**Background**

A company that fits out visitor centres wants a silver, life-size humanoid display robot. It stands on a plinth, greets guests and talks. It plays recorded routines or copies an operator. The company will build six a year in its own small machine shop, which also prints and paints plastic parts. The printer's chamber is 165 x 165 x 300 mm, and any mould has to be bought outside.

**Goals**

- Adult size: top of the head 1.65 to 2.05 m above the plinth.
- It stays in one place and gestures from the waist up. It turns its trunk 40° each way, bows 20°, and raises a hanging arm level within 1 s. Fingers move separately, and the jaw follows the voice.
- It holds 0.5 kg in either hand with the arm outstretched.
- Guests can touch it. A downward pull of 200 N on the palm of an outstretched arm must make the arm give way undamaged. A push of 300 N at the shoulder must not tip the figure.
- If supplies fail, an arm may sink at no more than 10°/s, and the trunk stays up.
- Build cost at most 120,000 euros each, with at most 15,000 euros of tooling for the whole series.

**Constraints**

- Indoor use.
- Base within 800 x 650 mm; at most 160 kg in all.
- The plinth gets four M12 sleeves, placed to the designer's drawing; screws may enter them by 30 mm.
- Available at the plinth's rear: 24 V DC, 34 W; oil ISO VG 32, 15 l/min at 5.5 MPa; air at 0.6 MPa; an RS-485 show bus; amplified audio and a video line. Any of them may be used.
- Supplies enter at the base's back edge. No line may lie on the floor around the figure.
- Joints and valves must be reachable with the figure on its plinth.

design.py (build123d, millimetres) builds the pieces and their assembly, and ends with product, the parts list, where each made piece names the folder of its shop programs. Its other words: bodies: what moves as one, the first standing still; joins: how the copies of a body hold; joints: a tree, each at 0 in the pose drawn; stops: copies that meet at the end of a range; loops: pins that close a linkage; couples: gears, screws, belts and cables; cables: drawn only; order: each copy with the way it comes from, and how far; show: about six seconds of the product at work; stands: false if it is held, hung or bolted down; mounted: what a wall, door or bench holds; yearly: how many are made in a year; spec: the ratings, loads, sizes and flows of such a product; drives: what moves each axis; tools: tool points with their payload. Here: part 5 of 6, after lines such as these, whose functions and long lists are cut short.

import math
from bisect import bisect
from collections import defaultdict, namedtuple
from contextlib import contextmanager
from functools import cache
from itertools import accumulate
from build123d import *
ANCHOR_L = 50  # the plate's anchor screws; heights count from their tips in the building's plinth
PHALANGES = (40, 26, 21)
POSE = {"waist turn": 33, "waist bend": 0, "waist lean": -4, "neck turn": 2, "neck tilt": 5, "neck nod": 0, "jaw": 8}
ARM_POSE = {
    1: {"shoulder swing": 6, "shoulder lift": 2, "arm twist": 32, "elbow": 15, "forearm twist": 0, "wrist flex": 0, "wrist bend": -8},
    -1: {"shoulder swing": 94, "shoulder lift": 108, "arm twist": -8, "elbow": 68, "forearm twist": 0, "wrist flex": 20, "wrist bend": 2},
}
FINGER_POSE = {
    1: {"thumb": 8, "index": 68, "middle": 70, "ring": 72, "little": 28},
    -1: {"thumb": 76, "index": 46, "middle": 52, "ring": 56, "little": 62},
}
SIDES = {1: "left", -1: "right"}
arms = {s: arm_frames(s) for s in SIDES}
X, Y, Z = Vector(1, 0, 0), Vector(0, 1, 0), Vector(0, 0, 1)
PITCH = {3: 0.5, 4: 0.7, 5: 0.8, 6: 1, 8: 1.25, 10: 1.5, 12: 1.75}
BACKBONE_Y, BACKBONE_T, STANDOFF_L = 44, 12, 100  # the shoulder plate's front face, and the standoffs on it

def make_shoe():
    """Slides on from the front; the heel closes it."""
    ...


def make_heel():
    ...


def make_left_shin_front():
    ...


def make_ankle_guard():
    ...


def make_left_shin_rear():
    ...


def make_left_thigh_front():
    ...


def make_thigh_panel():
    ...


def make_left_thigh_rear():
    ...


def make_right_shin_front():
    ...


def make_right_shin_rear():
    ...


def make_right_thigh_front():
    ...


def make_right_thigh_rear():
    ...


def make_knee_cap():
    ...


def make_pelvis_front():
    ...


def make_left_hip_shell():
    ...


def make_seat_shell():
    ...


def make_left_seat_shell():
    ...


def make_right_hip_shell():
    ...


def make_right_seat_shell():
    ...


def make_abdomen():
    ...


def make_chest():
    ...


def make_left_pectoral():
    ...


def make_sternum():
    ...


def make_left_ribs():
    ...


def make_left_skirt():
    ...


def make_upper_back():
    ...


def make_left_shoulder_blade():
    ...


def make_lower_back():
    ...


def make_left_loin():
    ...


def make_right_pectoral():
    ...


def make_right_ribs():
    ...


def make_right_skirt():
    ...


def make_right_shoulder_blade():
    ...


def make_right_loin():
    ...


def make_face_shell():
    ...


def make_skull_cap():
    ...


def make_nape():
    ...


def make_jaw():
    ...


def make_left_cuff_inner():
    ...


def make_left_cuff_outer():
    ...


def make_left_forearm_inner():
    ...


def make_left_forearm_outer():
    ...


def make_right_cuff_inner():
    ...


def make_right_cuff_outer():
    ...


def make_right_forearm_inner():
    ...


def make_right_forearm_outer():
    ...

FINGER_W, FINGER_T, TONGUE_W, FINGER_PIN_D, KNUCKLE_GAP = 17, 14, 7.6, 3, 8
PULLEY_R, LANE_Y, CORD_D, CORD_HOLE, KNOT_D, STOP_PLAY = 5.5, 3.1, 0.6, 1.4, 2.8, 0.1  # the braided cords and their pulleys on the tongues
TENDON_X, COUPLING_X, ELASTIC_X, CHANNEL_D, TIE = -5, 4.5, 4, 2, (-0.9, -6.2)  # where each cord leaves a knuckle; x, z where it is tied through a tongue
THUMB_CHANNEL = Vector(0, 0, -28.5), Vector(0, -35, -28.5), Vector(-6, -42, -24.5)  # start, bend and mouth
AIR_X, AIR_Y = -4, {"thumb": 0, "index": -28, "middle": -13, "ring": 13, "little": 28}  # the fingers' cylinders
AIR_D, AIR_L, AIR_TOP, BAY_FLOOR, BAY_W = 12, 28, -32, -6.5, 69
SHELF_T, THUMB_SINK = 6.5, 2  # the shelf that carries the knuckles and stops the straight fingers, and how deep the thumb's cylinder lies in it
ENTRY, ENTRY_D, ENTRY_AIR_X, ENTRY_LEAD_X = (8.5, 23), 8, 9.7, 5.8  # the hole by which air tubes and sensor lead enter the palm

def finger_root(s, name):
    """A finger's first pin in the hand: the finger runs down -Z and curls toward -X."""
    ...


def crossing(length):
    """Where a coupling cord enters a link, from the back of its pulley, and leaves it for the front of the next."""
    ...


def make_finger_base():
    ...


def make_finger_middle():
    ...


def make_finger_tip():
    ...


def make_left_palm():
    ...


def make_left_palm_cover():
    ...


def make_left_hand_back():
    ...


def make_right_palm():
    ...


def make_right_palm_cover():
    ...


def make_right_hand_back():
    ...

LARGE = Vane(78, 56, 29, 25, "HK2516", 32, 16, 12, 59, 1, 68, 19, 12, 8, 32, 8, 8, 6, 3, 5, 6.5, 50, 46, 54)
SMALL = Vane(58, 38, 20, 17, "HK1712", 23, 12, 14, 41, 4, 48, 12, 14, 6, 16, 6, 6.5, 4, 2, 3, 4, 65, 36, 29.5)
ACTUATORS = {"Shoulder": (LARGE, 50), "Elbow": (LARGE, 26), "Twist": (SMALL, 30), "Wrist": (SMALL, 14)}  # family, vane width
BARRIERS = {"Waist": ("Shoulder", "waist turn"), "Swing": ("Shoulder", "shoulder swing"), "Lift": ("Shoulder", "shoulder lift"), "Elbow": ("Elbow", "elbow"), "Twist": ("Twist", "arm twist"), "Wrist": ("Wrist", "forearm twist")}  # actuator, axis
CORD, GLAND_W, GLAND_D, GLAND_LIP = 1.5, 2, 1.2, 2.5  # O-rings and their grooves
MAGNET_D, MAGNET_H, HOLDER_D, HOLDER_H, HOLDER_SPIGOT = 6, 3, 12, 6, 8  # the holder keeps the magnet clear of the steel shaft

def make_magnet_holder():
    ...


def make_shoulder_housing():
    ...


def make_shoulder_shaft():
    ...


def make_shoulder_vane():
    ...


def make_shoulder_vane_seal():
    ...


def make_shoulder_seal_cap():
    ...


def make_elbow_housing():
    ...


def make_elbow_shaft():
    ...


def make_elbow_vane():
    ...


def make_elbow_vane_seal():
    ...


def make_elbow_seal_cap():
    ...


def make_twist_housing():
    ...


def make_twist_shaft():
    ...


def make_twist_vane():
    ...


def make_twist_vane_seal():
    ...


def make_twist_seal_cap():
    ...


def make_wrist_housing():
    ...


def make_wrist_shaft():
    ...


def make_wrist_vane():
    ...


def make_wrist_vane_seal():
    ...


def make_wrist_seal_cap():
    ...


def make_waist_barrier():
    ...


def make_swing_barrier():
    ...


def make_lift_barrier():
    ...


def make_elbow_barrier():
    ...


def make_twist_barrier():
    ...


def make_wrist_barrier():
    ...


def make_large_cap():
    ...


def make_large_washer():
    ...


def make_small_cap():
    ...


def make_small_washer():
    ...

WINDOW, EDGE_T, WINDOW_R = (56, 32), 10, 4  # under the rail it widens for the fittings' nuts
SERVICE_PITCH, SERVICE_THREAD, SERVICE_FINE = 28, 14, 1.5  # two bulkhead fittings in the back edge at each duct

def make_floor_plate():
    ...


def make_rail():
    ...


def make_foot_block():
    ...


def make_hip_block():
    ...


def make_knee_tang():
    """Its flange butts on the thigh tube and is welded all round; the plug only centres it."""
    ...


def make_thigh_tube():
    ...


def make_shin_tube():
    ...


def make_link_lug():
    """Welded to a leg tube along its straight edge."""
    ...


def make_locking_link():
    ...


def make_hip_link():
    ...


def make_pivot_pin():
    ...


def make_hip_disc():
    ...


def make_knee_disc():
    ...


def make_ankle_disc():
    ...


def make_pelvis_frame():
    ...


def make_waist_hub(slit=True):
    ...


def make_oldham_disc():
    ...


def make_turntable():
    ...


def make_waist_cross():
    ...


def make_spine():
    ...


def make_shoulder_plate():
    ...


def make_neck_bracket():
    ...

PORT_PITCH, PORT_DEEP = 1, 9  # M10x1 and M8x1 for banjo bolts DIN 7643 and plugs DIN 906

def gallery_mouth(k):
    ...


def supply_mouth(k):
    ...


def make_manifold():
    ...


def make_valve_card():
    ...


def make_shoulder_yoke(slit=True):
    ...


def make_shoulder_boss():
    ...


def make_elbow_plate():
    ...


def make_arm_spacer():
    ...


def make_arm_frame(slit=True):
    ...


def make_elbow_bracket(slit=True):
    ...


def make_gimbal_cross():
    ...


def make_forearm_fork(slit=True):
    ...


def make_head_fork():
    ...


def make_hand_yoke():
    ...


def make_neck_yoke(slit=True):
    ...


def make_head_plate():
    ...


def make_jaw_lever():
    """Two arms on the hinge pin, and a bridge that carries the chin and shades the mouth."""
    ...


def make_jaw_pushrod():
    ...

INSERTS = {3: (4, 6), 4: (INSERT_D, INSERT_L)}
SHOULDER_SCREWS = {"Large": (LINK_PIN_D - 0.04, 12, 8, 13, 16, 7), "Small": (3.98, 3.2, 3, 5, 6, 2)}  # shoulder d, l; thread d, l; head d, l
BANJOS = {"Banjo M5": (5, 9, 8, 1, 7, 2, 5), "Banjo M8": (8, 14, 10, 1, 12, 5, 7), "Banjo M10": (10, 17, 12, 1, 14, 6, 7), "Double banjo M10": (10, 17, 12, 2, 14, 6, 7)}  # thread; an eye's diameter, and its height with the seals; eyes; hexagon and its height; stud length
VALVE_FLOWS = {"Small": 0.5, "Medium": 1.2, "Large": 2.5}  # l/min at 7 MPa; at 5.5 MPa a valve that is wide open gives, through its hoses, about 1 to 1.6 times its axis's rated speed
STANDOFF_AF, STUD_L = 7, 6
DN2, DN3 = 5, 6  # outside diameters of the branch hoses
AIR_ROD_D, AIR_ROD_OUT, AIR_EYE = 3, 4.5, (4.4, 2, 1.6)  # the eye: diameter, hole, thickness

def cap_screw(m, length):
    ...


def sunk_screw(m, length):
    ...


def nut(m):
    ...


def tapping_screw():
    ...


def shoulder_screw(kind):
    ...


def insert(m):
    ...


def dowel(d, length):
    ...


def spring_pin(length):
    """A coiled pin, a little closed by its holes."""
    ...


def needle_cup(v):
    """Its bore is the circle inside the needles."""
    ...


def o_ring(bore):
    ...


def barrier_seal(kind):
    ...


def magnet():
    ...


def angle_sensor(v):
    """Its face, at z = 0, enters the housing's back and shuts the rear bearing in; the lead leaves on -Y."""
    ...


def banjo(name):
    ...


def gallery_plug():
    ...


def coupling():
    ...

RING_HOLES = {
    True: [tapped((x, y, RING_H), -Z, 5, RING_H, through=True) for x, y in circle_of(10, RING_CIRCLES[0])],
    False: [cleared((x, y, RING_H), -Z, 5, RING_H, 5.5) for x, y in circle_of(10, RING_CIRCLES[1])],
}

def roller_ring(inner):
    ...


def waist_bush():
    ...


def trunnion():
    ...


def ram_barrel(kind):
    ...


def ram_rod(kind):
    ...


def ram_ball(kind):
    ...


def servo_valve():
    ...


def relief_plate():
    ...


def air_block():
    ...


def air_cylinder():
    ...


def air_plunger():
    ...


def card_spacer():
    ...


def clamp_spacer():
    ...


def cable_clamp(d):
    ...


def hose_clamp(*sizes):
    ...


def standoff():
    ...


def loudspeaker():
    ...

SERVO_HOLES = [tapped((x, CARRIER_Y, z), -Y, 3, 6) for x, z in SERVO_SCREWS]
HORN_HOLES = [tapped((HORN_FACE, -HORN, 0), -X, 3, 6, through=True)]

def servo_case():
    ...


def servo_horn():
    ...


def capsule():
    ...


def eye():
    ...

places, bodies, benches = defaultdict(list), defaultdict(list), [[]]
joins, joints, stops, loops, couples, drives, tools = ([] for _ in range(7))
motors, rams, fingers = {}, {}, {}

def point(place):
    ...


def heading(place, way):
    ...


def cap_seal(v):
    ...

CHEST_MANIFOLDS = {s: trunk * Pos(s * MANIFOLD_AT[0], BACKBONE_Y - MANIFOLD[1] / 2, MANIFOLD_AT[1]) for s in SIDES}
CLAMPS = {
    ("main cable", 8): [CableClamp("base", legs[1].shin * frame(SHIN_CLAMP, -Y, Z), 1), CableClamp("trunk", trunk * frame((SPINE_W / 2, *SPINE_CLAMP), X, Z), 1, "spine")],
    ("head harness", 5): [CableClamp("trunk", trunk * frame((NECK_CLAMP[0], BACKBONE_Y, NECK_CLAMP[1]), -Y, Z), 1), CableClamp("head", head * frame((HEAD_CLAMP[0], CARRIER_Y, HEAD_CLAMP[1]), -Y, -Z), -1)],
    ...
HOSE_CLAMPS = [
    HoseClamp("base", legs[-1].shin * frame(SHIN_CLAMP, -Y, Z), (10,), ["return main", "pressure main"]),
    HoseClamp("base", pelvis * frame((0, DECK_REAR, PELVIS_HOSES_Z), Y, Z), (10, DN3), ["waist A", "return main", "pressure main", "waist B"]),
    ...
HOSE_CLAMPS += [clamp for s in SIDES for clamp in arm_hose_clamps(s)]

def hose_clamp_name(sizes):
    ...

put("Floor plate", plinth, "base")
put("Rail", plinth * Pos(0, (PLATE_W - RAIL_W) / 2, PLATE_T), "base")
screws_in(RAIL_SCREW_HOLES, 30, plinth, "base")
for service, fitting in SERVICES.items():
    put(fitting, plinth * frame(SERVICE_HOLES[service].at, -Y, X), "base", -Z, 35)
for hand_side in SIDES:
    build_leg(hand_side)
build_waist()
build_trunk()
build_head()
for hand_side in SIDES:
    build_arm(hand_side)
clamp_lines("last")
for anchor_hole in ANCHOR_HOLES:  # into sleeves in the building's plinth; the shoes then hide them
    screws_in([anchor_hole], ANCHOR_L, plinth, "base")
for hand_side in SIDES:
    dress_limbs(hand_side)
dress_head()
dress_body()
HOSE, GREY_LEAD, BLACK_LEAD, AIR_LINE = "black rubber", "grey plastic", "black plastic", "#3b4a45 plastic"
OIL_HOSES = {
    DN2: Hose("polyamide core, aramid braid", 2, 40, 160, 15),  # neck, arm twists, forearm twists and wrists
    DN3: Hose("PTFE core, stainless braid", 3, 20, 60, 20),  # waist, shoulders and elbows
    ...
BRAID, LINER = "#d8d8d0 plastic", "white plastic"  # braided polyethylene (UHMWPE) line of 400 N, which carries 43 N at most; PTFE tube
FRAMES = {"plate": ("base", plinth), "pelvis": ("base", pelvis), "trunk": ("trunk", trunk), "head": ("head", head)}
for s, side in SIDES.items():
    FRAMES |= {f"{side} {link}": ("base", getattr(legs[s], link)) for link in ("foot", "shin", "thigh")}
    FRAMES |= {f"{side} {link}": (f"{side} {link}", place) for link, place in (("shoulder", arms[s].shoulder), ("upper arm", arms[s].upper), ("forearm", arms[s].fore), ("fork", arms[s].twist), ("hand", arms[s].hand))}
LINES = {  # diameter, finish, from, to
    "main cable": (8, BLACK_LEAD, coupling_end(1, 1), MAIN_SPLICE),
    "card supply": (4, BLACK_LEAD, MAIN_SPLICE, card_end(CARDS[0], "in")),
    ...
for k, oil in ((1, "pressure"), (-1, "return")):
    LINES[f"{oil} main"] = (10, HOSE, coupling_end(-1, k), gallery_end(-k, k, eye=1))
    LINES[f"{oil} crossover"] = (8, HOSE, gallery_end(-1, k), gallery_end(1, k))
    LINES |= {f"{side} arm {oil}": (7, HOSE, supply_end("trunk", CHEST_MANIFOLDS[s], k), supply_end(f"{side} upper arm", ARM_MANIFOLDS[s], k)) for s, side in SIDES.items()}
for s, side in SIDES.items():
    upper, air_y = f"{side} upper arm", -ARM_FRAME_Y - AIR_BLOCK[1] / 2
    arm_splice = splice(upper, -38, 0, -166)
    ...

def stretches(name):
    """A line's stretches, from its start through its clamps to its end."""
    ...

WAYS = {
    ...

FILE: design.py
    "left air": {"plate": [(32, 204, 7), (41, -25, 8), (59, -72, 8), (99, -93, 7), (129, -100, 20)], "left foot": [(4, -69, 42), (6, -55, 97)], "left shin": [(10, -43, -338), (15, -40, -264), (31, -53, -162)], "left thigh": [(-1, -35, -228), (-19, -32, -157)], "pelvis": [(62, 36, -22), (57, 63, 8), (48, 95, 79)], "trunk": [(87, 42, -66), (105, 57, -7), (51, 58, 76), (137, 74, 212), (159, 71, 281)], "left shoulder": [(-71, 62, -22), (-47, 37, -21)], "left upper arm": [(-26, 27, -137), (-16, -45, -172)]},
    "left air valves": {"left upper arm": [(-14, -39, -177)]},
    "left finger air": {"left forearm": [(-56, 25, 24), (-13, 57, -56)], "left hand": [(4, 42, 52)]},
    "left finger sensors": {"left upper arm": [(-48, 29, -294)], "left forearm": [(18, 56, -112)], "left fork": [(7, 19, -250)]},
    "right chest harness": {"trunk": [(-101, 93, 212), (-104, 98, 222), (-109, 98, 236), (-167, 47, 255), (-139, 8, 257), (-129, -16, 257)]},
    "neck cylinder 1 A 1": {"trunk": [(-79, -8, 276)]},
    "neck cylinder 1 A 2": {"trunk": [(-45, -11, 383), (-45, -8, 394)]},
    "neck cylinder 1 A 3": {"head": [(-30, -5, 107)]},
    "neck cylinder 1 B 1": {"trunk": [(-10, -46, 302)]},
    "neck cylinder 1 B 2": {"head": [(-37, -6, -5), (-9, -12, 26)]},
    "neck cylinder 1 B 3": {"head": [(-12, -17, 68), (-25, -22, 77), (-47, -13, 83), (-52, 8, 74), (-39, 19, 67)]},
    "neck cylinder 1 valve": {"trunk": [(-73, -24, 264)]},
    "neck cylinder 1 sensor": {"trunk": [(-27, 15, 365)]},
    "neck A": {"trunk": [(-67, -6, 266)]},
    "neck B": {"trunk": [(-56, -12, 263), (-1, -33, 293)]},
    "neck valve": {"trunk": [(-65, -14, 252)]},
    "neck sensor": {"trunk": [(-31, 23, 312), (-25, 28, 318), (-4, 38, 325), (2, 31, 308)]},
    "right waist cylinder A 1": {"trunk": [(-125, -3, 184), (-128, 20, 166)]},
    "right waist cylinder A 2": {"trunk": [(-87, 27, 109), (-81, 15, 105), (-77, -1, 104), (-77, -17, 99), (-79, -30, 84), (-78, -24, 55), (-74, -11, 47)]},
    "right waist cylinder B 1": {"trunk": [(-105, -8, 192), (-113, -5, 187), (-122, 5, 181), (-124, 17, 177), (-118, 31, 172), (-112, 36, 168), (-104, 39, 161)]},
    "right waist cylinder B 2": {"trunk": [(-85, 38, 120), (-88, 38, 107), (-107, 28, 86), (-114, 16, 81), (-115, -2, 82), (-104, -17, 93), (-84, -14, 106), (-78, -8, 109)]},
    "right waist cylinder valve": {"trunk": [(-74, -17, 237)]},
    "right waist cylinder sensor": {"trunk": [(-75, 6, 60)]},
    "right shoulder swing A": {"trunk": [(-170, 0, 270), (-176, 41, 364)]},
    "right shoulder swing B": {"trunk": [(-131, -6, 275), (-136, 9, 293)]},
    "right shoulder swing valve": {"trunk": [(-149, -16, 248)]},
    "right shoulder swing sensor": {"trunk": [(-89, -34, 285)]},
    "right shoulder lift A 1": {"trunk": [(-113, -8, 213), (-105, -6, 287), (-131, 35, 301)]},
    "right shoulder lift A 2": {"trunk": [(-202, 25, 295), (-213, 12, 273)], "right shoulder": [(2, 99, -19)]},
    "right shoulder lift A 3": {"right shoulder": [(-25, 21, -57), (-33, 14, -62), (-47, -1, -70), (-56, -10, -69), (-67, -22, -55), (-64, -22, -30), (-48, -10, -19)]},
    "right shoulder lift B 1": {"trunk": [(-137, -3, 196), (-145, 8, 190), (-151, 29, 196), (-150, 37, 207), (-144, 40, 223), (-140, 40, 230), (-134, 40, 246), (-144, 40, 274)]},
    "right shoulder lift B 2": {"trunk": [(-193, 29, 280), (-196, 26, 280)], "right shoulder": [(18, 75, 29), (23, 90, -30)]},

    "right shoulder lift B 3": {"right shoulder": [(17, 31, -52), (29, 17, -59), (38, 7, -67), (46, -5, -71), (53, -15, -69), (59, -26, -58), (58, -30, -44), (51, -25, -29), (43, -15, -23)]},
    "right shoulder lift valve": {"trunk": [(-137, -16, 237)]},
    "right shoulder lift sensor": {"right shoulder": [(51, 56, 8)]},
    "right arm harness 1": {"trunk": [(-38, 92, 206)]},
    "right arm harness 2": {"trunk": [(-182, 59, 330)], "right shoulder": [(-31, 91, -90)]},
    "right arm harness 3": {"right upper arm": [(-23, 9, -163), (-33, 2, -165)]},
    "right wrist cylinder 1 A 1": {"right upper arm": [(-30, 29, -201), (-32, 31, -217)]},
    "right wrist cylinder 1 A 2": {"right forearm": [(-15, 56, 28)]},
    "right wrist cylinder 1 A 3": {"right forearm": [(-13, 51, -90), (-7, 55, -116), (13, 54, -124), (22, 49, -123), (30, 34, -121), (28, 20, -125)], "right fork": [(23, 12, -135)]},
    "right wrist cylinder 1 A 4": {"right fork": [(15, -3, -199), (17, -32, -191), (11, -37, -157)]},
    "right wrist cylinder 1 B 1": {"right upper arm": [(-24, 30, -210), (-25, 36, -221), (-21, 40, -229), (-14, 43, -237), (-8, 43, -246)]},
    "right wrist cylinder 1 B 2": {"right forearm": [(-9, 62, 17)]},
    "right wrist cylinder 1 B 3": {"right forearm": [(7, 53, -104), (26, 47, -110), (37, 27, -110), (27, 3, -123)]},
    "right wrist cylinder 1 B 4": {"right fork": [(34, -1, -204), (34, -12, -215), (19, -32, -216), (-4, -35, -198)]},
    "right wrist cylinder 1 valve": {"right upper arm": [(-47, 0, -170)]},
    "right wrist cylinder 1 sensor": {"right upper arm": [(-38, 45, -210), (-14, 58, -283), (-4, 47, -355), (-18, -13, -391)], "right forearm": [(-6, 45, -119)]},
    "right wrist cylinder 2 A 1": {"right upper arm": [(-28, 27, -221), (-57, 15, -217), (-59, 18, -184), (-28, 39, -178), (-8, 51, -195), (6, 52, -219)]},
    "right wrist cylinder 2 A 2": {"right upper arm": [(11, 50, -361)]},
    "right wrist cylinder 2 A 3": {"right forearm": [(17, 44, -98), (45, 0, -109), (43, -9, -114)]},
    "right wrist cylinder 2 A 4": {"right fork": [(16, -8, -186), (23, 10, -196), (22, 30, -186), (20, 33, -181), (15, 36, -163)]},
    "right wrist cylinder 2 B 1": {"right upper arm": [(-36, 28, -228), (-58, 31, -185), (-17, 61, -180), (0, 64, -210)]},
    "right wrist cylinder 2 B 2": {"right upper arm": [(5, 53, -356)]},
    "right wrist cylinder 2 B 3": {"right forearm": [(16, 57, -108), (40, 35, -129), (42, 22, -129), (26, -3, -137)]},
    "right wrist cylinder 2 B 4": {"right fork": [(26, -2, -196), (26, 15, -213), (11, 35, -210), (-6, 34, -198)]},
    "right wrist cylinder 2 valve": {"right upper arm": [(-50, 13, -194)]},
    "right wrist cylinder 2 sensor": {"right upper arm": [(-31, 40, -197)], "right forearm": [(-11, -22, 82)], "right fork": [(5, 62, 22), (26, 51, -61), (14, 45, -117)]},
    "right forearm twist A 1": {"right upper arm": [(-43, 25, -240), (-59, 25, -222), (-57, 34, -205), (-42, 52, -203), (-30, 57, -220), (-28, 56, -225)]},
    "right forearm twist A 2": {"right upper arm": [(-21, 63, -329)]},
    "right forearm twist A 3": {"right forearm": [(-26, 50, -114), (-43, 28, -132), (-48, 5, -118), (-35, 4, -96)]},
    "right forearm twist B 1": {"right upper arm": [(-33, 29, -249), (-43, 36, -234), (-30, 43, -212), (5, 42, -221)]},
    "right forearm twist B 2": {"right forearm": [(23, 15, 49), (23, 60, 22), (20, 53, -36)]},
    "right forearm twist B 3": {"right forearm": [(29, 52, -111), (40, 37, -123), (40, 12, -114), (32, 9, -96)]},
    "right forearm twist valve": {"right upper arm": [(-42, 19, -203)]},
    "right forearm twist sensor": {"right upper arm": [(-40, 9, -175), (-2, 54, -279)], "right forearm": [(-2, 55, -25), (17, -4, -43), (17, -31, -40)]},
    "right arm twist A 1": {"right upper arm": [(28, 30, -242), (27, 49, -262), (3, 64, -256), (-4, 63, -248)]},
    "right arm twist A 2": {"right upper arm": [(6, 48, -160)], "right shoulder": [(-14, 92, -113), (-7, 83, -63)]},
    "right arm twist A 3": {"right shoulder": [(-9, 35, -53), (-19, 26, -63), (-25, 24, -71)]},
    "right arm twist B 1": {"right upper arm": [(34, 33, -234), (30, 54, -252), (5, 66, -244), (-1, 65, -234)]},
    "right arm twist B 2": {"right shoulder": [(16, 68, -149), (18, 69, -146), (19, 82, -105), (9, 87, -75)]},
    "right arm twist B 3": {"right shoulder": [(11, 32, -55), (18, 27, -61), (25, 25, -68)]},
    "right arm twist valve": {"right upper arm": [(-4, 10, -171), (41, 7, -182)]},
    "right arm twist sensor": {"right shoulder": [(1, -34, -69)]},
    "right elbow A": {"right upper arm": [(31, 27, -259), (52, 20, -268), (58, 19, -275), (59, 28, -306), (37, 41, -316), (20, 42, -312), (10, 39, -306)]},
    "right elbow B": {"right upper arm": [(36, 23, -254), (43, -6, -273), (26, -26, -288)]},
    "right elbow valve": {"right upper arm": [(-20, 37, -197), (1, 41, -211)]},
    "right elbow sensor": {"right upper arm": [(-46, 16, -185)]},
    "right air": {"plate": [(26, 198, 8), (24, 16, 7), (27, -34, 6), (46, -82, 7), (99, -102, 8), (121, -104, 15)], "left foot": [(-2, -67, 43), (2, -50, 96)], "left shin": [(3, -46, -337)], "left thigh": [(38, -44, -339), (-21, -50, -182), (-36, -30, -154)], "pelvis": [(40, 103, 61), (37, 103, 80)], "trunk": [(80, 51, -67), (107, 66, -9), (34, 64, 74), (-127, 77, 249), (-158, 68, 287)], "right shoulder": [(-53, -14, 22)], "right upper arm": [(-36, -39, -159)]},
    "right air valves": {"right upper arm": [(-16, -37, -180)]},
    "right finger air": {"right upper arm": [(42, -29, -253)], "right forearm": [(19, 33, 52)], "right fork": [(23, 29, -76)]},
    "right finger sensors": {"right forearm": [(39, -44, 21), (13, 24, 67), (33, 49, -59), (15, 42, -136)]},
}


def leaving(end, toward):
    """Where a line leaves its end, and which way."""
    normal, way = Vector(heading(end.place, Z)), toward - end.place.position
    way = way.normalized() if end.radius is None else (way - normal * way.dot(normal)).normalized() if end.radius else normal
    return end.place.position + way * (end.radius or 0), way


def cable(d, finish, spots):
    return {"d": d, "finish": finish, "through": [[link, point(Pos(at)), point(Pos(way))] for link, at, way in spots]}


def laid(start, end, way):
    """The stops of a smooth line from end to end along a way."""
    between = [(FRAMES[link][0], (FRAMES[link][1] * Pos(at)).position) for link, points in way.items() for at in points]
    (first, out), (last, back) = leaving(start, between[0][1]), leaving(end, between[-1][1])
    path = [first, *(at for _, at in between), last]
    ways = [((b - a) * (c - b).length ** 2 + (c - b) * (b - a).length ** 2).normalized() for a, b, c in zip(path, path[1:], path[2:])]
    return [(start.link, first, out), *((link, at, along) for (link, at), along in zip(between, ways)), (end.link, last, -back)]


def stop(link, place, at, way=-Z):
    return link, (place * Pos(at)).position, Vector(heading(place, way))


def finger_lines(s, name):
    """A finger's air tube and sensor lead, its tendon, its two coupling cords, and the elastic cord that opens it."""
    links, _, plunger = fingers[s, name]
    hand, palm, root, y = f"{SIDES[s]} hand", arms[s].hand, arms[s].hand * finger_root(s, name), AIR_Y[name]
    knuckles = [(hand, root), *((link, place * Pos(Z=-length)) for (link, _, place), length in zip(links, PHALANGES))]

    def tied(k):
        """Round the front of a link's pulley to its knot."""
        link, _, place = links[k]
        return [stop(*knuckles[k], (-PULLEY_R, 0, 0)), stop(link, place, (TIE[0], 0, TIE[1]), X)]

    out = Z if name == "thumb" else -Z
    tendon, lines = [stop(f"{SIDES[s]} {name} plunger", palm * Pos((palm.inverse() * plunger).position), out * AIR_EYE[0] / 2, out)], []
    if name == "thumb":
        start, bend, mouth = (Vector(s * at.X, at.Y, at.Z) for at in THUMB_CHANNEL)
        liner = [stop(hand, palm, (s * AIR_X, 0, start.Z - 4), Z), stop(hand, palm, start - Y * 4, -Y), stop(hand, palm, bend + Y, -Y), stop(hand, palm, mouth, (mouth - bend).normalized()), stop(hand, root, (TENDON_X, 0, 18))]
        tendon, lines = tendon + liner, [cable(1.6, LINER, liner)]
    lines.append(cable(CORD_D, BRAID, [*tendon, stop(hand, root, (TENDON_X, 0, KNUCKLE_GAP)), *tied(0)]))
    for k, ((link, _, place), length) in enumerate(zip(links[:2], PHALANGES)):
        start, end = crossing(length)
        way = (end - start).normalized()
        back = [stop(*knuckles[k], (COUPLING_X, LANE_Y, KNUCKLE_GAP)), stop(*knuckles[k], (PULLEY_R, LANE_Y, 0)), stop(link, place * Rot(Y=20), (PULLEY_R, LANE_Y, 0))]
        lines.append(cable(CORD_D, BRAID, [*back, stop(link, place, start, way), stop(link, place, end, way), *tied(k + 1)]))
    elastic = [stop(hand, root, (ELASTIC_X, 0, z)) for z in (KNUCKLE_GAP + SHELF_T, KNUCKLE_GAP)]
    for (link, piece, place), length in zip(links, PHALANGES):
        ends = (-KNUCKLE_GAP, (0 if "tip" in piece else KNUCKLE_GAP) - length)
        elastic += [stop(link, place * Rot(Y=-FINGER_POSE[s][name] / 2), (ELASTIC_X, 0, 0)), *(stop(link, place, (ELASTIC_X, 0, z)) for z in ends)]
    lane = (AIR_Y["ring"] + AIR_Y["little"]) / 2
    toward = Y * math.copysign(1, y - lane)
    for d, finish, x, z in ((1.6, AIR_LINE, ENTRY_AIR_X, -56), (1, GREY_LEAD, ENTRY_LEAD_X, -53)):
        run = [stop(hand, palm, (s * x, ENTRY[1], AIR_TOP)), stop(hand, palm, (s * x, lane, -47)), stop(hand, palm, Vector(s * x, y, z) - toward * 4, toward)]
        lines.append(cable(d, finish, [*run, stop(hand, palm, (s * (AIR_X + AIR_D / 2), y, z), -s * X)]))
    return [*lines, cable(1.5, "black rubber", elastic)]


def whole_line(name):
    """A line from end to end; an oil hose with what it is bought as."""
    d, finish, _, _ = LINES[name]
    line = cable(d, finish, [at for stretch, ends in stretches(name).items() for at in laid(*ends, WAYS[stretch])])
    if finish == HOSE:
        build, bore, working, burst, bend = OIL_HOSES[d]
        line |= {"bought": f"hydraulic hose {bore} x {d}, {build}, black cover, working pressure {working} MPa, burst {burst} MPa, least bend radius {bend}", "bore": bore}
    return line


cables = [whole_line(name) for name in LINES]
cables += [line for s, name in fingers for line in finger_lines(s, name)]
# The pressure main ends on the right manifold and the return main on the left; each gallery from the main's banjo to the arm's
flows = [
    {"of": "oil", "bar": 55, "bore": 6, "in": point(CHEST_MANIFOLDS[-k] * Pos(gallery_mouth(k) + Z * PORT_DEEP)), "out": point(CHEST_MANIFOLDS[-k] * Pos(supply_mouth(k) + X * PORT_DEEP))}
    for k in SIDES
]


# ---------------------------------------------------------------- materials and bought parts
STEEL, ALUMINIUM, HARD_ALUMINIUM, NYLON = "mild steel S235", "aluminium 6061-T6", "aluminium 7075-T6", "PA12"
SILVER, DARK = "silver paint", "#26262a paint"
GOLD, GREY_ANODISED, BLACK_ANODISED = (f"{colour} anodised aluminium" for colour in ("gold", "grey", "black"))


def handed(*names):
    return [f"{side.title()} {name}" for name in names for side in SIDES.values()]


MADE = [
    (STEEL, "#d8cfd0 paint", ["Floor plate", "Rail"]),
    (STEEL, "black paint", ["Foot block", "Hip block", "Knee tang", "Thigh tube", "Shin tube", "Link lug"]),
    ("steel C45", "blackened steel", ["Pivot pin", "Waist cross", "Waist hub", "Large washer", "Small washer"]),
    ("case-hardening steel 16MnCr5", "blackened steel", [f"{kind} shaft" for kind in ACTUATORS]),
    ("phosphor bronze", "bronze", ["Gimbal cross", "Oldham disc", *(f"{kind} vane" for kind in ACTUATORS)]),
    ("rubber NBR", "black rubber", [f"{kind} vane seal" for kind in ACTUATORS]),
    ("PTFE", "white plastic", [f"{kind} seal cap" for kind in ACTUATORS]),
    (HARD_ALUMINIUM, "aluminium", [f"{size} barrier" for size in BARRIERS]),
    (ALUMINIUM, "aluminium", ["Magnet holder"]),
    (HARD_ALUMINIUM, BLACK_ANODISED, ["Large cap", "Small cap", "Manifold", "Locking link", "Shoulder housing", "Elbow housing", "Twist housing", "Wrist housing"]),
    (HARD_ALUMINIUM, GOLD, ["Hip link", "Shoulder yoke", "Arm frame", "Elbow bracket", "Forearm fork", "Hand yoke"]),
    (ALUMINIUM, BLACK_ANODISED, ["Pelvis frame", "Turntable", "Spine", "Shoulder plate", "Neck bracket", "Neck yoke", "Head fork", "Head plate", "Jaw pushrod", "Ankle disc", "Arm spacer"]),
    (ALUMINIUM, GREY_ANODISED, ["Hip disc", "Knee disc", "Shoulder boss", "Elbow plate"]),
    ("FR4", "green plastic", ["Valve card"]),
    (NYLON, SILVER, ["Shoe", "Heel", "Ankle guard", "Knee cap", "Thigh panel", "Pelvis front", "Seat shell", "Abdomen", "Sternum", "Chest", "Lower back", "Upper back", "Face shell", "Jaw", "Skull cap", "Nape", "Finger middle"]),
    (NYLON, SILVER, handed("shin front", "shin rear", "thigh front", "thigh rear", "hip shell", "seat shell", "ribs", "skirt", "pectoral", "loin", "shoulder blade")),
    (NYLON, SILVER, handed("cuff inner", "cuff outer", "forearm inner", "forearm outer", "palm cover", "hand back")),
    (NYLON, DARK, ["Jaw lever", "Finger base", "Finger tip", *handed("palm")]),
]
STANDARD = {"Screw M": "ISO4762 M", "Countersunk screw M": "ISO10642 M", "Dowel ": "ISO2338 ", "Nut M": "ISO4032 M"}


def thread(m, start, way, length, male=False, pitch=None):
    return {"male": male, "d": m, "pitch": pitch or PITCH[m], "from": point(Pos(start)), "to": point(Pos(Vector(start) + way * length))}


def threads(holes):
    return [thread(h.d, h.at, h.way, h.depth, pitch=h.pitch) for h in holes if h.kind == "tap"]


def stud(m, length, way=-Z, pitch=None):
    return [thread(m, (0, 0, 0), way, length, male=True, pitch=pitch)]


def unit(what, material, finish, grams, **more):
    return {"bought": what, "material": material, "finish": finish, "grams": grams, **more}


ROLLER_RING = "crossed-roller ring RU124X, 80x165x22, sealed"
WAIST_RAM = "hydraulic cylinder 32/12 x 50, 7 MPa, with ball ends, position sensor (0.5 to 4.5 V), pilot-operated check valves and relief valves set to 4.5 MPa"
GIMBAL_RAM = "hydraulic cylinder 12/4 x 54, 7 MPa, with shouldered ball ends for M5 and position sensor (0.5 to 4.5 V)"
FINGER_RAM = "air cylinder 10 x 10, single-acting, pulling, 0.6 MPa, with analogue position sensor 5 V"
JAW_SERVO = "bus servo 24 V 12 W, 1 N m, RS-485, with horn"
SERVICE_STUD = stud(SERVICE_THREAD, EDGE_T, Z, SERVICE_FINE)
BOUGHT = {
    "Tapping screw": {"bought": "TAPPING 2.9x9.5"},
    "Magnet": unit(f"encoder magnet {MAGNET_D}x{MAGNET_H}, NdFeB, magnetised across its diameter", "steel", "nickel", 0.6),
    **{f"Insert M{m}": {"bought": f"INSERT M{m}x{length}"} for m, (_, length) in INSERTS.items()},
    **{f"O-ring {bore}": {"bought": f"ORING {bore}x{CORD}", "material": "rubber NBR"} for v in (LARGE, SMALL) for bore in (v.journal, cap_seal(v))},
    **{f"{kind} barrier seal": unit(f"round cord NBR 70, {v.cord} x {width} long", "rubber NBR", "black rubber", round(v.cord**2 * width / 1000, 1)) for kind, (v, width) in ACTUATORS.items()},
    **{f"Needle bearing {v.bearing}": unit(f"drawn-cup needle roller bearing {v.bearing}, {v.journal}x{v.bearing_od}x{v.bearing_w}, greased", "steel", "steel", grams) for v, grams in ((LARGE, 27), (SMALL, 12))},
    **{f"Spring pin 3x{length}": unit(f"coiled spring pin ISO 8750 3x{length}", "spring steel", "blackened steel", length / 25) for length in (16, 36)},
    "Banjo M5": unit("banjo hose fitting M5 with bonded seals, bolt of 2.5 bore, eye with a crimp tail for its DN2 or DN3 hose, 10 MPa", "steel", "zinc steel", 5, threads=stud(5, BANJOS["Banjo M5"][-1])),
    **{
        name: unit(f"{name.split(' M')[0].lower()} hose fitting M{m}x{PORT_PITCH}, eye DIN 7642 and bolt DIN 7643 with bonded seals, 10 MPa", "steel", "zinc steel", eyes * eye_h + 2 * head_h, threads=stud(m, length, pitch=PORT_PITCH))
        for name, (m, _, eye_h, eyes, _, head_h, length) in BANJOS.items() if m > 5
    },
    "Large angle sensor": unit("magnetic angle sensor 5 V, output 0.5 to 4.5 V, with programmable zero, flanged", "aluminium", "dark grey plastic", 24),
    "Small angle sensor": unit("magnetic angle sensor 5 V, output 0.5 to 4.5 V, with programmable zero, 36 round", "PBT-GF30", "dark grey plastic", 12),
    "Gallery plug": unit("sealing plug M10x1 DIN 906, hexagon socket", "steel", "zinc steel", 5, threads=stud(10, BANJOS["Banjo M10"][-1], pitch=PORT_PITCH)),
    "Oil coupling": unit("bulkhead union M14x1.5 for a DN6 hose, 10 MPa", "steel", "zinc steel", 35, threads=SERVICE_STUD),
    "Air coupling": unit("bulkhead union M14x1.5 with two push-in outlets for 4 mm air tube", "brass", "nickel", 30, threads=SERVICE_STUD),
    "Cable connector": unit("bulkhead plug socket M14x1.5 with cord grip, 12 poles, keyed: 24 V 3 A supply, RS-485, audio, video", "brass", "nickel", 30, threads=SERVICE_STUD),
    "Roller ring outer": unit(ROLLER_RING, "steel", "steel", 1400),
    "Roller ring inner": unit(ROLLER_RING, "steel", "steel", 1150, threads=threads(RING_HOLES[True])),
    "Waist bush": unit("flanged plain bearing 12x14x12, fibre-filled polymer for 80 MPa, bore E10", "PA6-GF30", "dark grey plastic", 1),
    "Waist trunnion": unit("dowel pin with extraction thread ISO 8735 12x28, hardened and ground", "steel", "steel", 22),
    "Link screw": unit("shoulder screw ISO 7379 10x12 M8", "steel", "blackened steel", 22, threads=stud(8, SHOULDER_SCREWS["Large"][3])),
    "Pushrod screw": unit("shoulder screw 4x3.2 M3", "stainless steel", "stainless steel", 1, threads=stud(3, SHOULDER_SCREWS["Small"][3])),
    "Waist cylinder": unit(WAIST_RAM, "aluminium", BLACK_ANODISED, 520),
    "Waist piston rod": unit(WAIST_RAM, "steel", "chrome", 130),
    "Waist ball": unit(WAIST_RAM, "steel", "steel", 38),
    "Gimbal cylinder": unit(GIMBAL_RAM, "aluminium", BLACK_ANODISED, 48),
    "Gimbal piston rod": unit(GIMBAL_RAM, "steel", "chrome", 10),
    "Gimbal ball": unit(GIMBAL_RAM, "steel", "steel", 9),
    "Finger cylinder": unit(FINGER_RAM, "brass", "nickel", 13),
    "Finger plunger": unit(FINGER_RAM, "stainless steel", "stainless steel", 1.5),
    **{f"{size} servo valve": unit(f"miniature four-way servo valve, closed centre, with port seals and locating pin, coil 1000 ohm 8 mA, {flow} l/min, 7 MPa", "aluminium", "dark grey paint", 60) for size, flow in VALVE_FLOWS.items()},
    "Relief plate": unit("sandwich plate for a miniature servo valve, with port seals, locating pin and two cross-port relief valves set to 6 MPa", "aluminium", "aluminium", 18),
    "Air valve block": unit("block of five proportional 3/3 air valves 24 V 2.5 W with position controller, five sensor inputs and RS-485 node", "PBT-GF30", "black plastic", 70),
    "Jaw servo": unit(JAW_SERVO, "aluminium", "black plastic", 55, threads=threads(SERVO_HOLES)),
    "Jaw servo horn": unit(JAW_SERVO, "aluminium", "aluminium", 5, threads=threads(HORN_HOLES)),
    **{f"Cable clamp {d}": unit(f"cable clamp (P-clip) for {d}, M4", "PA6", "black plastic", 1) for _, d in CLAMPS},
    **{hose_clamp_name(c.sizes): unit(f"multiple {hose_clamp_name(c.sizes).lower()}, split, for one M4 screw", "PA6", "black plastic", max(c.sizes)) for c in HOSE_CLAMPS},
    "Card spacer": unit("spacer 3.2x6x8", "PA6", "white plastic", 0.2),
    "Clamp spacer": unit("spacer 4.3x10x10", "aluminium", "aluminium", 2),
    "Standoff": unit("hexagon standoff M4x100, male and female", "aluminium", "aluminium", 11, threads=[*stud(4, STUD_L), thread(4, (0, 0, STANDOFF_L), -Z, 10)]),
    "Loudspeaker": unit("boxed loudspeaker 8 ohm 10 W", "ABS", "black plastic", 140),
    "Camera": unit("bullet camera 24 V 1 W, 12 round", "aluminium", "black plastic", 7),
    "Microphone": unit("microphone with preamplifier 24 V 0.1 W, 12 round", "aluminium", "black plastic", 6),
    "Eye": unit("acrylic eye, 26 round", "acrylic", "#1a1a1c plastic", 11),
}
pieces = {name: {"folder": name.lower().replace(" ", "_"), "material": material, "finish": finish} for material, finish, names in MADE for name in names}
pieces["Face shell"]["inside"] = "black paint"
pieces |= {name: {"bought": name.replace(word, norm), "finish": "blackened steel"} for name in places for word, norm in STANDARD.items() if name.startswith(word)} | BOUGHT


def gesture(seconds, body, left, right):
    move = {name: angle - POSE[name] for name, angle in body.items()}
    for s, (*angles, curl) in ((1, left), (-1, right)):
        move |= {f"{SIDES[s]} {name}": angle - posed for (name, posed), angle in zip(ARM_POSE[s].items(), angles)}
        move |= {f"{SIDES[s]} {name}": (0 if name == "thumb" else curl) - posed for name, posed in FINGER_POSE[s].items()}
    return {"move": move, "seconds": seconds}


show = [
    gesture(0.8, {"waist turn": 20, "neck turn": -20, "jaw": 18}, (15, 12, 10, 35, 20, 0, 0, 30), (94, 95, -8, 86, 30, -20, 20, 5)),
    gesture(0.7, {"waist turn": 5, "neck tilt": -10, "jaw": 2}, (25, 15, 0, 55, -30, 10, 0, 15), (94, 100, -8, 50, -20, 20, -20, 5)),
    gesture(1.5, {"waist turn": -25, "waist lean": 6, "neck turn": -35, "neck nod": -10, "jaw": 16}, (70, 45, -25, 70, -60, -25, 15, 5), (35, 30, 20, 60, -50, 0, 0, 20)),
    gesture(1.5, {"waist turn": 0, "waist bend": 11, "waist lean": 0, "neck turn": 15, "neck tilt": 0, "neck nod": 14, "jaw": 3}, (20, 50, -35, 25, -70, 15, -10, 10), (20, 50, -35, 25, -70, 15, -10, 10)),
    {"move": {drive["joint"]: 0 for drive in drives}, "seconds": 1.5},
]
anchors = [tag for tag in bodies["base"] if tag.startswith(f"Countersunk screw M12x{ANCHOR_L}")]


if __name__ == "__main__":
    assembly = Compound(children=[
        *[place * make_floor_plate() for place in places["Floor plate"]],  # Floor plate
        *[place * make_rail() for place in places["Rail"]],  # Rail
        *[place * make_foot_block() for place in places["Foot block"]],  # Foot block
        *[place * make_locking_link() for place in places["Locking link"]],  # Locking link
        *[place * make_shin_tube() for place in places["Shin tube"]],  # Shin tube
        *[place * make_link_lug() for place in places["Link lug"]],  # Link lug
        *[place * make_pivot_pin() for place in places["Pivot pin"]],  # Pivot pin
        *[place * make_ankle_disc() for place in places["Ankle disc"]],  # Ankle disc
        *[place * make_thigh_tube() for place in places["Thigh tube"]],  # Thigh tube
        *[place * make_knee_tang() for place in places["Knee tang"]],  # Knee tang
        *[place * make_knee_disc() for place in places["Knee disc"]],  # Knee disc
        *[place * make_hip_block() for place in places["Hip block"]],  # Hip block
        *[place * make_hip_link() for place in places["Hip link"]],  # Hip link
        *[place * make_hip_disc() for place in places["Hip disc"]],  # Hip disc
        *[place * make_pelvis_frame() for place in places["Pelvis frame"]],  # Pelvis frame
        *[place * make_shoulder_housing() for place in places["Shoulder housing"]],  # Shoulder housing
        *[place * make_waist_barrier() for place in places["Waist barrier"]],  # Waist barrier
        *[place * make_shoulder_shaft() for place in places["Shoulder shaft"]],  # Shoulder shaft
        *[place * make_shoulder_vane() for place in places["Shoulder vane"]],  # Shoulder vane
        *[place * make_shoulder_vane_seal() for place in places["Shoulder vane seal"]],  # Shoulder vane seal
        *[place * make_shoulder_seal_cap() for place in places["Shoulder seal cap"]],  # Shoulder seal cap
        *[place * make_magnet_holder() for place in places["Magnet holder"]],  # Magnet holder
        *[place * barrier_seal("Shoulder") for place in places["Shoulder barrier seal"]],  # Shoulder barrier seal
        *[place * make_large_cap() for place in places["Large cap"]],  # Large cap
        *[place * make_waist_hub() for place in places["Waist hub"]],  # Waist hub
        *[place * make_large_washer() for place in places["Large washer"]],  # Large washer
        *[place * make_oldham_disc() for place in places["Oldham disc"]],  # Oldham disc
        *[place * make_turntable() for place in places["Turntable"]],  # Turntable
        *[place * make_waist_cross() for place in places["Waist cross"]],  # Waist cross
        *[place * make_spine() for place in places["Spine"]],  # Spine
        *[place * make_abdomen() for place in places["Abdomen"]],  # Abdomen
        *[place * make_shoulder_plate() for place in places["Shoulder plate"]],  # Shoulder plate
        *[place * make_manifold() for place in places["Manifold"]],  # Manifold
        *[place * make_valve_card() for place in places["Valve card"]],  # Valve card
        *[place * make_neck_bracket() for place in places["Neck bracket"]],  # Neck bracket
        *[place * make_wrist_housing() for place in places["Wrist housing"]],  # Wrist housing
        *[place * make_wrist_barrier() for place in places["Wrist barrier"]],  # Wrist barrier
        *[place * make_wrist_shaft() for place in places["Wrist shaft"]],  # Wrist shaft
        *[place * make_wrist_vane() for place in places["Wrist vane"]],  # Wrist vane
        *[place * make_wrist_vane_seal() for place in places["Wrist vane seal"]],  # Wrist vane seal
        *[place * make_wrist_seal_cap() for place in places["Wrist seal cap"]],  # Wrist seal cap
        *[place * barrier_seal("Wrist") for place in places["Wrist barrier seal"]],  # Wrist barrier seal
        *[place * make_small_cap() for place in places["Small cap"]],  # Small cap
        *[place * make_neck_yoke() for place in places["Neck yoke"]],  # Neck yoke
        *[place * make_small_washer() for place in places["Small washer"]],  # Small washer
        *[place * make_head_fork() for place in places["Head fork"]],  # Head fork
        *[place * make_gimbal_cross() for place in places["Gimbal cross"]],  # Gimbal cross
        *[place * make_head_plate() for place in places["Head plate"]],  # Head plate
        *[place * make_jaw_lever() for place in places["Jaw lever"]],  # Jaw lever
        *[place * make_jaw() for place in places["Jaw"]],  # Jaw
        *[place * make_jaw_pushrod() for place in places["Jaw pushrod"]],  # Jaw pushrod
        *[place * make_swing_barrier() for place in places["Swing barrier"]],  # Swing barrier
        *[place * make_shoulder_yoke() for place in places["Shoulder yoke"]],  # Shoulder yoke
        *[place * make_lift_barrier() for place in places["Lift barrier"]],  # Lift barrier
        *[place * make_shoulder_boss() for place in places["Shoulder boss"]],  # Shoulder boss
        *[place * make_arm_spacer() for place in places["Arm spacer"]],  # Arm spacer
        *[place * make_twist_housing() for place in places["Twist housing"]],  # Twist housing
        *[place * make_twist_barrier() for place in places["Twist barrier"]],  # Twist barrier
        *[place * make_twist_shaft() for place in places["Twist shaft"]],  # Twist shaft
        *[place * make_twist_vane() for place in places["Twist vane"]],  # Twist vane
        *[place * make_twist_vane_seal() for place in places["Twist vane seal"]],  # Twist vane seal
        *[place * make_twist_seal_cap() for place in places["Twist seal cap"]],  # Twist seal cap
        *[place * barrier_seal("Twist") for place in places["Twist barrier seal"]],  # Twist barrier seal
        *[place * make_arm_frame() for place in places["Arm frame"]],  # Arm frame
        *[place * make_elbow_housing() for place in places["Elbow housing"]],  # Elbow housing
        *[place * make_elbow_barrier() for place in places["Elbow barrier"]],  # Elbow barrier
        *[place * make_elbow_shaft() for place in places["Elbow shaft"]],  # Elbow shaft
        *[place * make_elbow_vane() for place in places["Elbow vane"]],  # Elbow vane
        *[place * make_elbow_vane_seal() for place in places["Elbow vane seal"]],  # Elbow vane seal
        *[place * make_elbow_seal_cap() for place in places["Elbow seal cap"]],  # Elbow seal cap
        *[place * barrier_seal("Elbow") for place in places["Elbow barrier seal"]],  # Elbow barrier seal
        *[place * make_elbow_bracket() for place in places["Elbow bracket"]],  # Elbow bracket
        *[place * make_elbow_plate() for place in places["Elbow plate"]],  # Elbow plate
        *[place * make_forearm_fork() for place in places["Forearm fork"]],  # Forearm fork
        *[place * make_left_palm() for place in places["Left palm"]],  # Left palm
        *[place * make_hand_yoke() for place in places["Hand yoke"]],  # Hand yoke
        *[place * make_left_palm_cover() for place in places["Left palm cover"]],  # Left palm cover
        *[place * make_finger_base() for place in places["Finger base"]],  # Finger base
        *[place * make_finger_middle() for place in places["Finger middle"]],  # Finger middle
        *[place * make_finger_tip() for place in places["Finger tip"]],  # Finger tip
        *[place * make_left_hand_back() for place in places["Left hand back"]],  # Left hand back
        *[place * make_right_palm() for place in places["Right palm"]],  # Right palm
        *[place * make_right_palm_cover() for place in places["Right palm cover"]],  # Right palm cover
        *[place * make_right_hand_back() for place in places["Right hand back"]],  # Right hand back
        *[place * make_shoe() for place in places["Shoe"]],  # Shoe
        *[place * make_knee_cap() for place in places["Knee cap"]],  # Knee cap
        *[place * make_heel() for place in places["Heel"]],  # Heel
        *[place * make_left_shin_front() for place in places["Left shin front"]],  # Left shin front
        *[place * make_ankle_guard() for place in places["Ankle guard"]],  # Ankle guard
        *[place * make_left_shin_rear() for place in places["Left shin rear"]],  # Left shin rear
        *[place * make_left_thigh_front() for place in places["Left thigh front"]],  # Left thigh front
        *[place * make_thigh_panel() for place in places["Thigh panel"]],  # Thigh panel
        *[place * make_left_thigh_rear() for place in places["Left thigh rear"]],  # Left thigh rear
        *[place * make_left_cuff_inner() for place in places["Left cuff inner"]],  # Left cuff inner
        *[place * make_left_cuff_outer() for place in places["Left cuff outer"]],  # Left cuff outer
        *[place * make_left_forearm_inner() for place in places["Left forearm inner"]],  # Left forearm inner
        *[place * make_left_forearm_outer() for place in places["Left forearm outer"]],  # Left forearm outer
        *[place * make_right_shin_front() for place in places["Right shin front"]],  # Right shin front
        *[place * make_right_shin_rear() for place in places["Right shin rear"]],  # Right shin rear
        *[place * make_right_thigh_front() for place in places["Right thigh front"]],  # Right thigh front
        *[place * make_right_thigh_rear() for place in places["Right thigh rear"]],  # Right thigh rear

        *[place * make_right_cuff_inner() for place in places["Right cuff inner"]],  # Right cuff inner
        *[place * make_right_cuff_outer() for place in places["Right cuff outer"]],  # Right cuff outer
        *[place * make_right_forearm_inner() for place in places["Right forearm inner"]],  # Right forearm inner
        *[place * make_right_forearm_outer() for place in places["Right forearm outer"]],  # Right forearm outer
        *[place * make_face_shell() for place in places["Face shell"]],  # Face shell
        *[place * make_skull_cap() for place in places["Skull cap"]],  # Skull cap
        *[place * make_nape() for place in places["Nape"]],  # Nape
        *[place * make_pelvis_front() for place in places["Pelvis front"]],  # Pelvis front
        *[place * make_left_hip_shell() for place in places["Left hip shell"]],  # Left hip shell
        *[place * make_right_hip_shell() for place in places["Right hip shell"]],  # Right hip shell
        *[place * make_seat_shell() for place in places["Seat shell"]],  # Seat shell
        *[place * make_left_seat_shell() for place in places["Left seat shell"]],  # Left seat shell
        *[place * make_right_seat_shell() for place in places["Right seat shell"]],  # Right seat shell
        *[place * make_chest() for place in places["Chest"]],  # Chest
        *[place * make_left_pectoral() for place in places["Left pectoral"]],  # Left pectoral
        *[place * make_right_pectoral() for place in places["Right pectoral"]],  # Right pectoral
        *[place * make_sternum() for place in places["Sternum"]],  # Sternum
        *[place * make_left_ribs() for place in places["Left ribs"]],  # Left ribs
        *[place * make_right_ribs() for place in places["Right ribs"]],  # Right ribs
        *[place * make_left_skirt() for place in places["Left skirt"]],  # Left skirt
        *[place * make_right_skirt() for place in places["Right skirt"]],  # Right skirt
        *[place * make_lower_back() for place in places["Lower back"]],  # Lower back
        *[place * make_left_loin() for place in places["Left loin"]],  # Left loin
        *[place * make_right_loin() for place in places["Right loin"]],  # Right loin
        *[place * make_upper_back() for place in places["Upper back"]],  # Upper back
        *[place * make_left_shoulder_blade() for place in places["Left shoulder blade"]],  # Left shoulder blade
        *[place * make_right_shoulder_blade() for place in places["Right shoulder blade"]],  # Right shoulder blade
        *[place * coupling() for place in places["Air coupling"]],  # Air coupling
        *[place * air_block() for place in places["Air valve block"]],  # Air valve block
        *[place * banjo("Banjo M5") for place in places["Banjo M5"]],  # Banjo M5
        *[place * banjo("Banjo M8") for place in places["Banjo M8"]],  # Banjo M8
        *[place * banjo("Banjo M10") for place in places["Banjo M10"]],  # Banjo M10
        *[place * cable_clamp(5) for place in places["Cable clamp 5"]],  # Cable clamp 5
        *[place * cable_clamp(6) for place in places["Cable clamp 6"]],  # Cable clamp 6
        *[place * cable_clamp(8) for place in places["Cable clamp 8"]],  # Cable clamp 8
        *[place * coupling() for place in places["Cable connector"]],  # Cable connector
        *[place * capsule() for place in places["Camera"]],  # Camera
        *[place * card_spacer() for place in places["Card spacer"]],  # Card spacer
        *[place * clamp_spacer() for place in places["Clamp spacer"]],  # Clamp spacer
        *[place * sunk_screw(4, 12) for place in places["Countersunk screw M4x12"]],  # Countersunk screw M4x12
        *[place * sunk_screw(5, 20) for place in places["Countersunk screw M5x20"]],  # Countersunk screw M5x20
        *[place * sunk_screw(5, 25) for place in places["Countersunk screw M5x25"]],  # Countersunk screw M5x25
        *[place * sunk_screw(6, 16) for place in places["Countersunk screw M6x16"]],  # Countersunk screw M6x16
        *[place * sunk_screw(6, 30) for place in places["Countersunk screw M6x30"]],  # Countersunk screw M6x30
        *[place * sunk_screw(6, 50) for place in places["Countersunk screw M6x50"]],  # Countersunk screw M6x50
        *[place * sunk_screw(8, 20) for place in places["Countersunk screw M8x20"]],  # Countersunk screw M8x20
        *[place * sunk_screw(8, 25) for place in places["Countersunk screw M8x25"]],  # Countersunk screw M8x25
        *[place * sunk_screw(10, 35) for place in places["Countersunk screw M10x35"]],  # Countersunk screw M10x35
        *[place * sunk_screw(12, 50) for place in places["Countersunk screw M12x50"]],  # Countersunk screw M12x50
        *[place * banjo("Double banjo M10") for place in places["Double banjo M10"]],  # Double banjo M10
        *[place * dowel(4, 12) for place in places["Dowel 4x12"]],  # Dowel 4x12
        *[place * dowel(4, 24) for place in places["Dowel 4x24"]],  # Dowel 4x24
        *[place * dowel(4, 40) for place in places["Dowel 4x40"]],  # Dowel 4x40
        *[place * dowel(5, 12) for place in places["Dowel 5x12"]],  # Dowel 5x12
        *[place * dowel(5, 26) for place in places["Dowel 5x26"]],  # Dowel 5x26
        *[place * dowel(5, 50) for place in places["Dowel 5x50"]],  # Dowel 5x50
        *[place * dowel(6, 35) for place in places["Dowel 6x35"]],  # Dowel 6x35
        *[place * dowel(6, 60) for place in places["Dowel 6x60"]],  # Dowel 6x60
        *[place * eye() for place in places["Eye"]],  # Eye
        *[place * air_cylinder() for place in places["Finger cylinder"]],  # Finger cylinder
        *[place * air_plunger() for place in places["Finger plunger"]],  # Finger plunger
        *[place * gallery_plug() for place in places["Gallery plug"]],  # Gallery plug
        *[place * ram_ball("Gimbal") for place in places["Gimbal ball"]],  # Gimbal ball
        *[place * ram_barrel("Gimbal") for place in places["Gimbal cylinder"]],  # Gimbal cylinder
        *[place * ram_rod("Gimbal") for place in places["Gimbal piston rod"]],  # Gimbal piston rod
        *[place * hose_clamp(DN2) for place in places["Hose clamp 2x5"]],  # Hose clamp 2x5
        *[place * hose_clamp(DN2, DN3) for place in places["Hose clamp 2x5 and 2x6"]],  # Hose clamp 2x5 and 2x6
        *[place * hose_clamp(DN3) for place in places["Hose clamp 2x6"]],  # Hose clamp 2x6
        *[place * hose_clamp(7) for place in places["Hose clamp 2x7"]],  # Hose clamp 2x7
        *[place * hose_clamp(7, DN3) for place in places["Hose clamp 2x7 and 2x6"]],  # Hose clamp 2x7 and 2x6
        *[place * hose_clamp(10) for place in places["Hose clamp 2x10"]],  # Hose clamp 2x10
        *[place * hose_clamp(10, DN3) for place in places["Hose clamp 2x10 and 2x6"]],  # Hose clamp 2x10 and 2x6
        *[place * hose_clamp(DN2, DN2) for place in places["Hose clamp 4x5"]],  # Hose clamp 4x5
        *[place * hose_clamp(DN2, DN2, DN2) for place in places["Hose clamp 6x5"]],  # Hose clamp 6x5
        *[place * insert(3) for place in places["Insert M3"]],  # Insert M3
        *[place * insert(4) for place in places["Insert M4"]],  # Insert M4
        *[place * servo_case() for place in places["Jaw servo"]],  # Jaw servo
        *[place * servo_horn() for place in places["Jaw servo horn"]],  # Jaw servo horn
        *[place * angle_sensor(LARGE) for place in places["Large angle sensor"]],  # Large angle sensor
        *[place * servo_valve() for place in places["Large servo valve"]],  # Large servo valve
        *[place * shoulder_screw("Large") for place in places["Link screw"]],  # Link screw
        *[place * loudspeaker() for place in places["Loudspeaker"]],  # Loudspeaker
        *[place * magnet() for place in places["Magnet"]],  # Magnet
        *[place * servo_valve() for place in places["Medium servo valve"]],  # Medium servo valve
        *[place * capsule() for place in places["Microphone"]],  # Microphone
        *[place * needle_cup(SMALL) for place in places["Needle bearing HK1712"]],  # Needle bearing HK1712
        *[place * needle_cup(LARGE) for place in places["Needle bearing HK2516"]],  # Needle bearing HK2516
        *[place * nut(4) for place in places["Nut M4"]],  # Nut M4
        *[place * nut(5) for place in places["Nut M5"]],  # Nut M5
        *[place * o_ring(17) for place in places["O-ring 17"]],  # O-ring 17
        *[place * o_ring(25) for place in places["O-ring 25"]],  # O-ring 25
        *[place * o_ring(38) for place in places["O-ring 38"]],  # O-ring 38
        *[place * o_ring(56) for place in places["O-ring 56"]],  # O-ring 56
        *[place * coupling() for place in places["Oil coupling"]],  # Oil coupling
        *[place * shoulder_screw("Small") for place in places["Pushrod screw"]],  # Pushrod screw
        *[place * relief_plate() for place in places["Relief plate"]],  # Relief plate
        *[place * roller_ring(inner=True) for place in places["Roller ring inner"]],  # Roller ring inner
        *[place * roller_ring(inner=False) for place in places["Roller ring outer"]],  # Roller ring outer
        *[place * cap_screw(3, 10) for place in places["Screw M3x10"]],  # Screw M3x10
        *[place * cap_screw(3, 16) for place in places["Screw M3x16"]],  # Screw M3x16
        *[place * cap_screw(3, 20) for place in places["Screw M3x20"]],  # Screw M3x20
        *[place * cap_screw(4, 8) for place in places["Screw M4x8"]],  # Screw M4x8
        *[place * cap_screw(4, 10) for place in places["Screw M4x10"]],  # Screw M4x10
        *[place * cap_screw(4, 12) for place in places["Screw M4x12"]],  # Screw M4x12
        *[place * cap_screw(4, 16) for place in places["Screw M4x16"]],  # Screw M4x16
        *[place * cap_screw(4, 20) for place in places["Screw M4x20"]],  # Screw M4x20
        *[place * cap_screw(4, 25) for place in places["Screw M4x25"]],  # Screw M4x25
        *[place * cap_screw(4, 35) for place in places["Screw M4x35"]],  # Screw M4x35
        *[place * cap_screw(4, 45) for place in places["Screw M4x45"]],  # Screw M4x45
        *[place * cap_screw(4, 55) for place in places["Screw M4x55"]],  # Screw M4x55
        *[place * cap_screw(4, 60) for place in places["Screw M4x60"]],  # Screw M4x60
        *[place * cap_screw(4, 65) for place in places["Screw M4x65"]],  # Screw M4x65
        *[place * cap_screw(4, 80) for place in places["Screw M4x80"]],  # Screw M4x80
        *[place * cap_screw(4, 100) for place in places["Screw M4x100"]],  # Screw M4x100
        *[place * cap_screw(5, 20) for place in places["Screw M5x20"]],  # Screw M5x20
        *[place * cap_screw(5, 25) for place in places["Screw M5x25"]],  # Screw M5x25
        *[place * cap_screw(5, 30) for place in places["Screw M5x30"]],  # Screw M5x30
        *[place * cap_screw(5, 55) for place in places["Screw M5x55"]],  # Screw M5x55
        *[place * cap_screw(6, 20) for place in places["Screw M6x20"]],  # Screw M6x20
        *[place * cap_screw(8, 35) for place in places["Screw M8x35"]],  # Screw M8x35
        *[place * cap_screw(8, 50) for place in places["Screw M8x50"]],  # Screw M8x50
        *[place * angle_sensor(SMALL) for place in places["Small angle sensor"]],  # Small angle sensor
        *[place * servo_valve() for place in places["Small servo valve"]],  # Small servo valve
        *[place * spring_pin(16) for place in places["Spring pin 3x16"]],  # Spring pin 3x16
        *[place * spring_pin(36) for place in places["Spring pin 3x36"]],  # Spring pin 3x36
        *[place * standoff() for place in places["Standoff"]],  # Standoff
        *[place * tapping_screw() for place in places["Tapping screw"]],  # Tapping screw
        *[place * ram_ball("Waist") for place in places["Waist ball"]],  # Waist ball
        *[place * waist_bush() for place in places["Waist bush"]],  # Waist bush
        *[place * ram_barrel("Waist") for place in places["Waist cylinder"]],  # Waist cylinder
        *[place * ram_rod("Waist") for place in places["Waist piston rod"]],  # Waist piston rod
        *[place * trunnion() for place in places["Waist trunnion"]],  # Waist trunnion
    ])
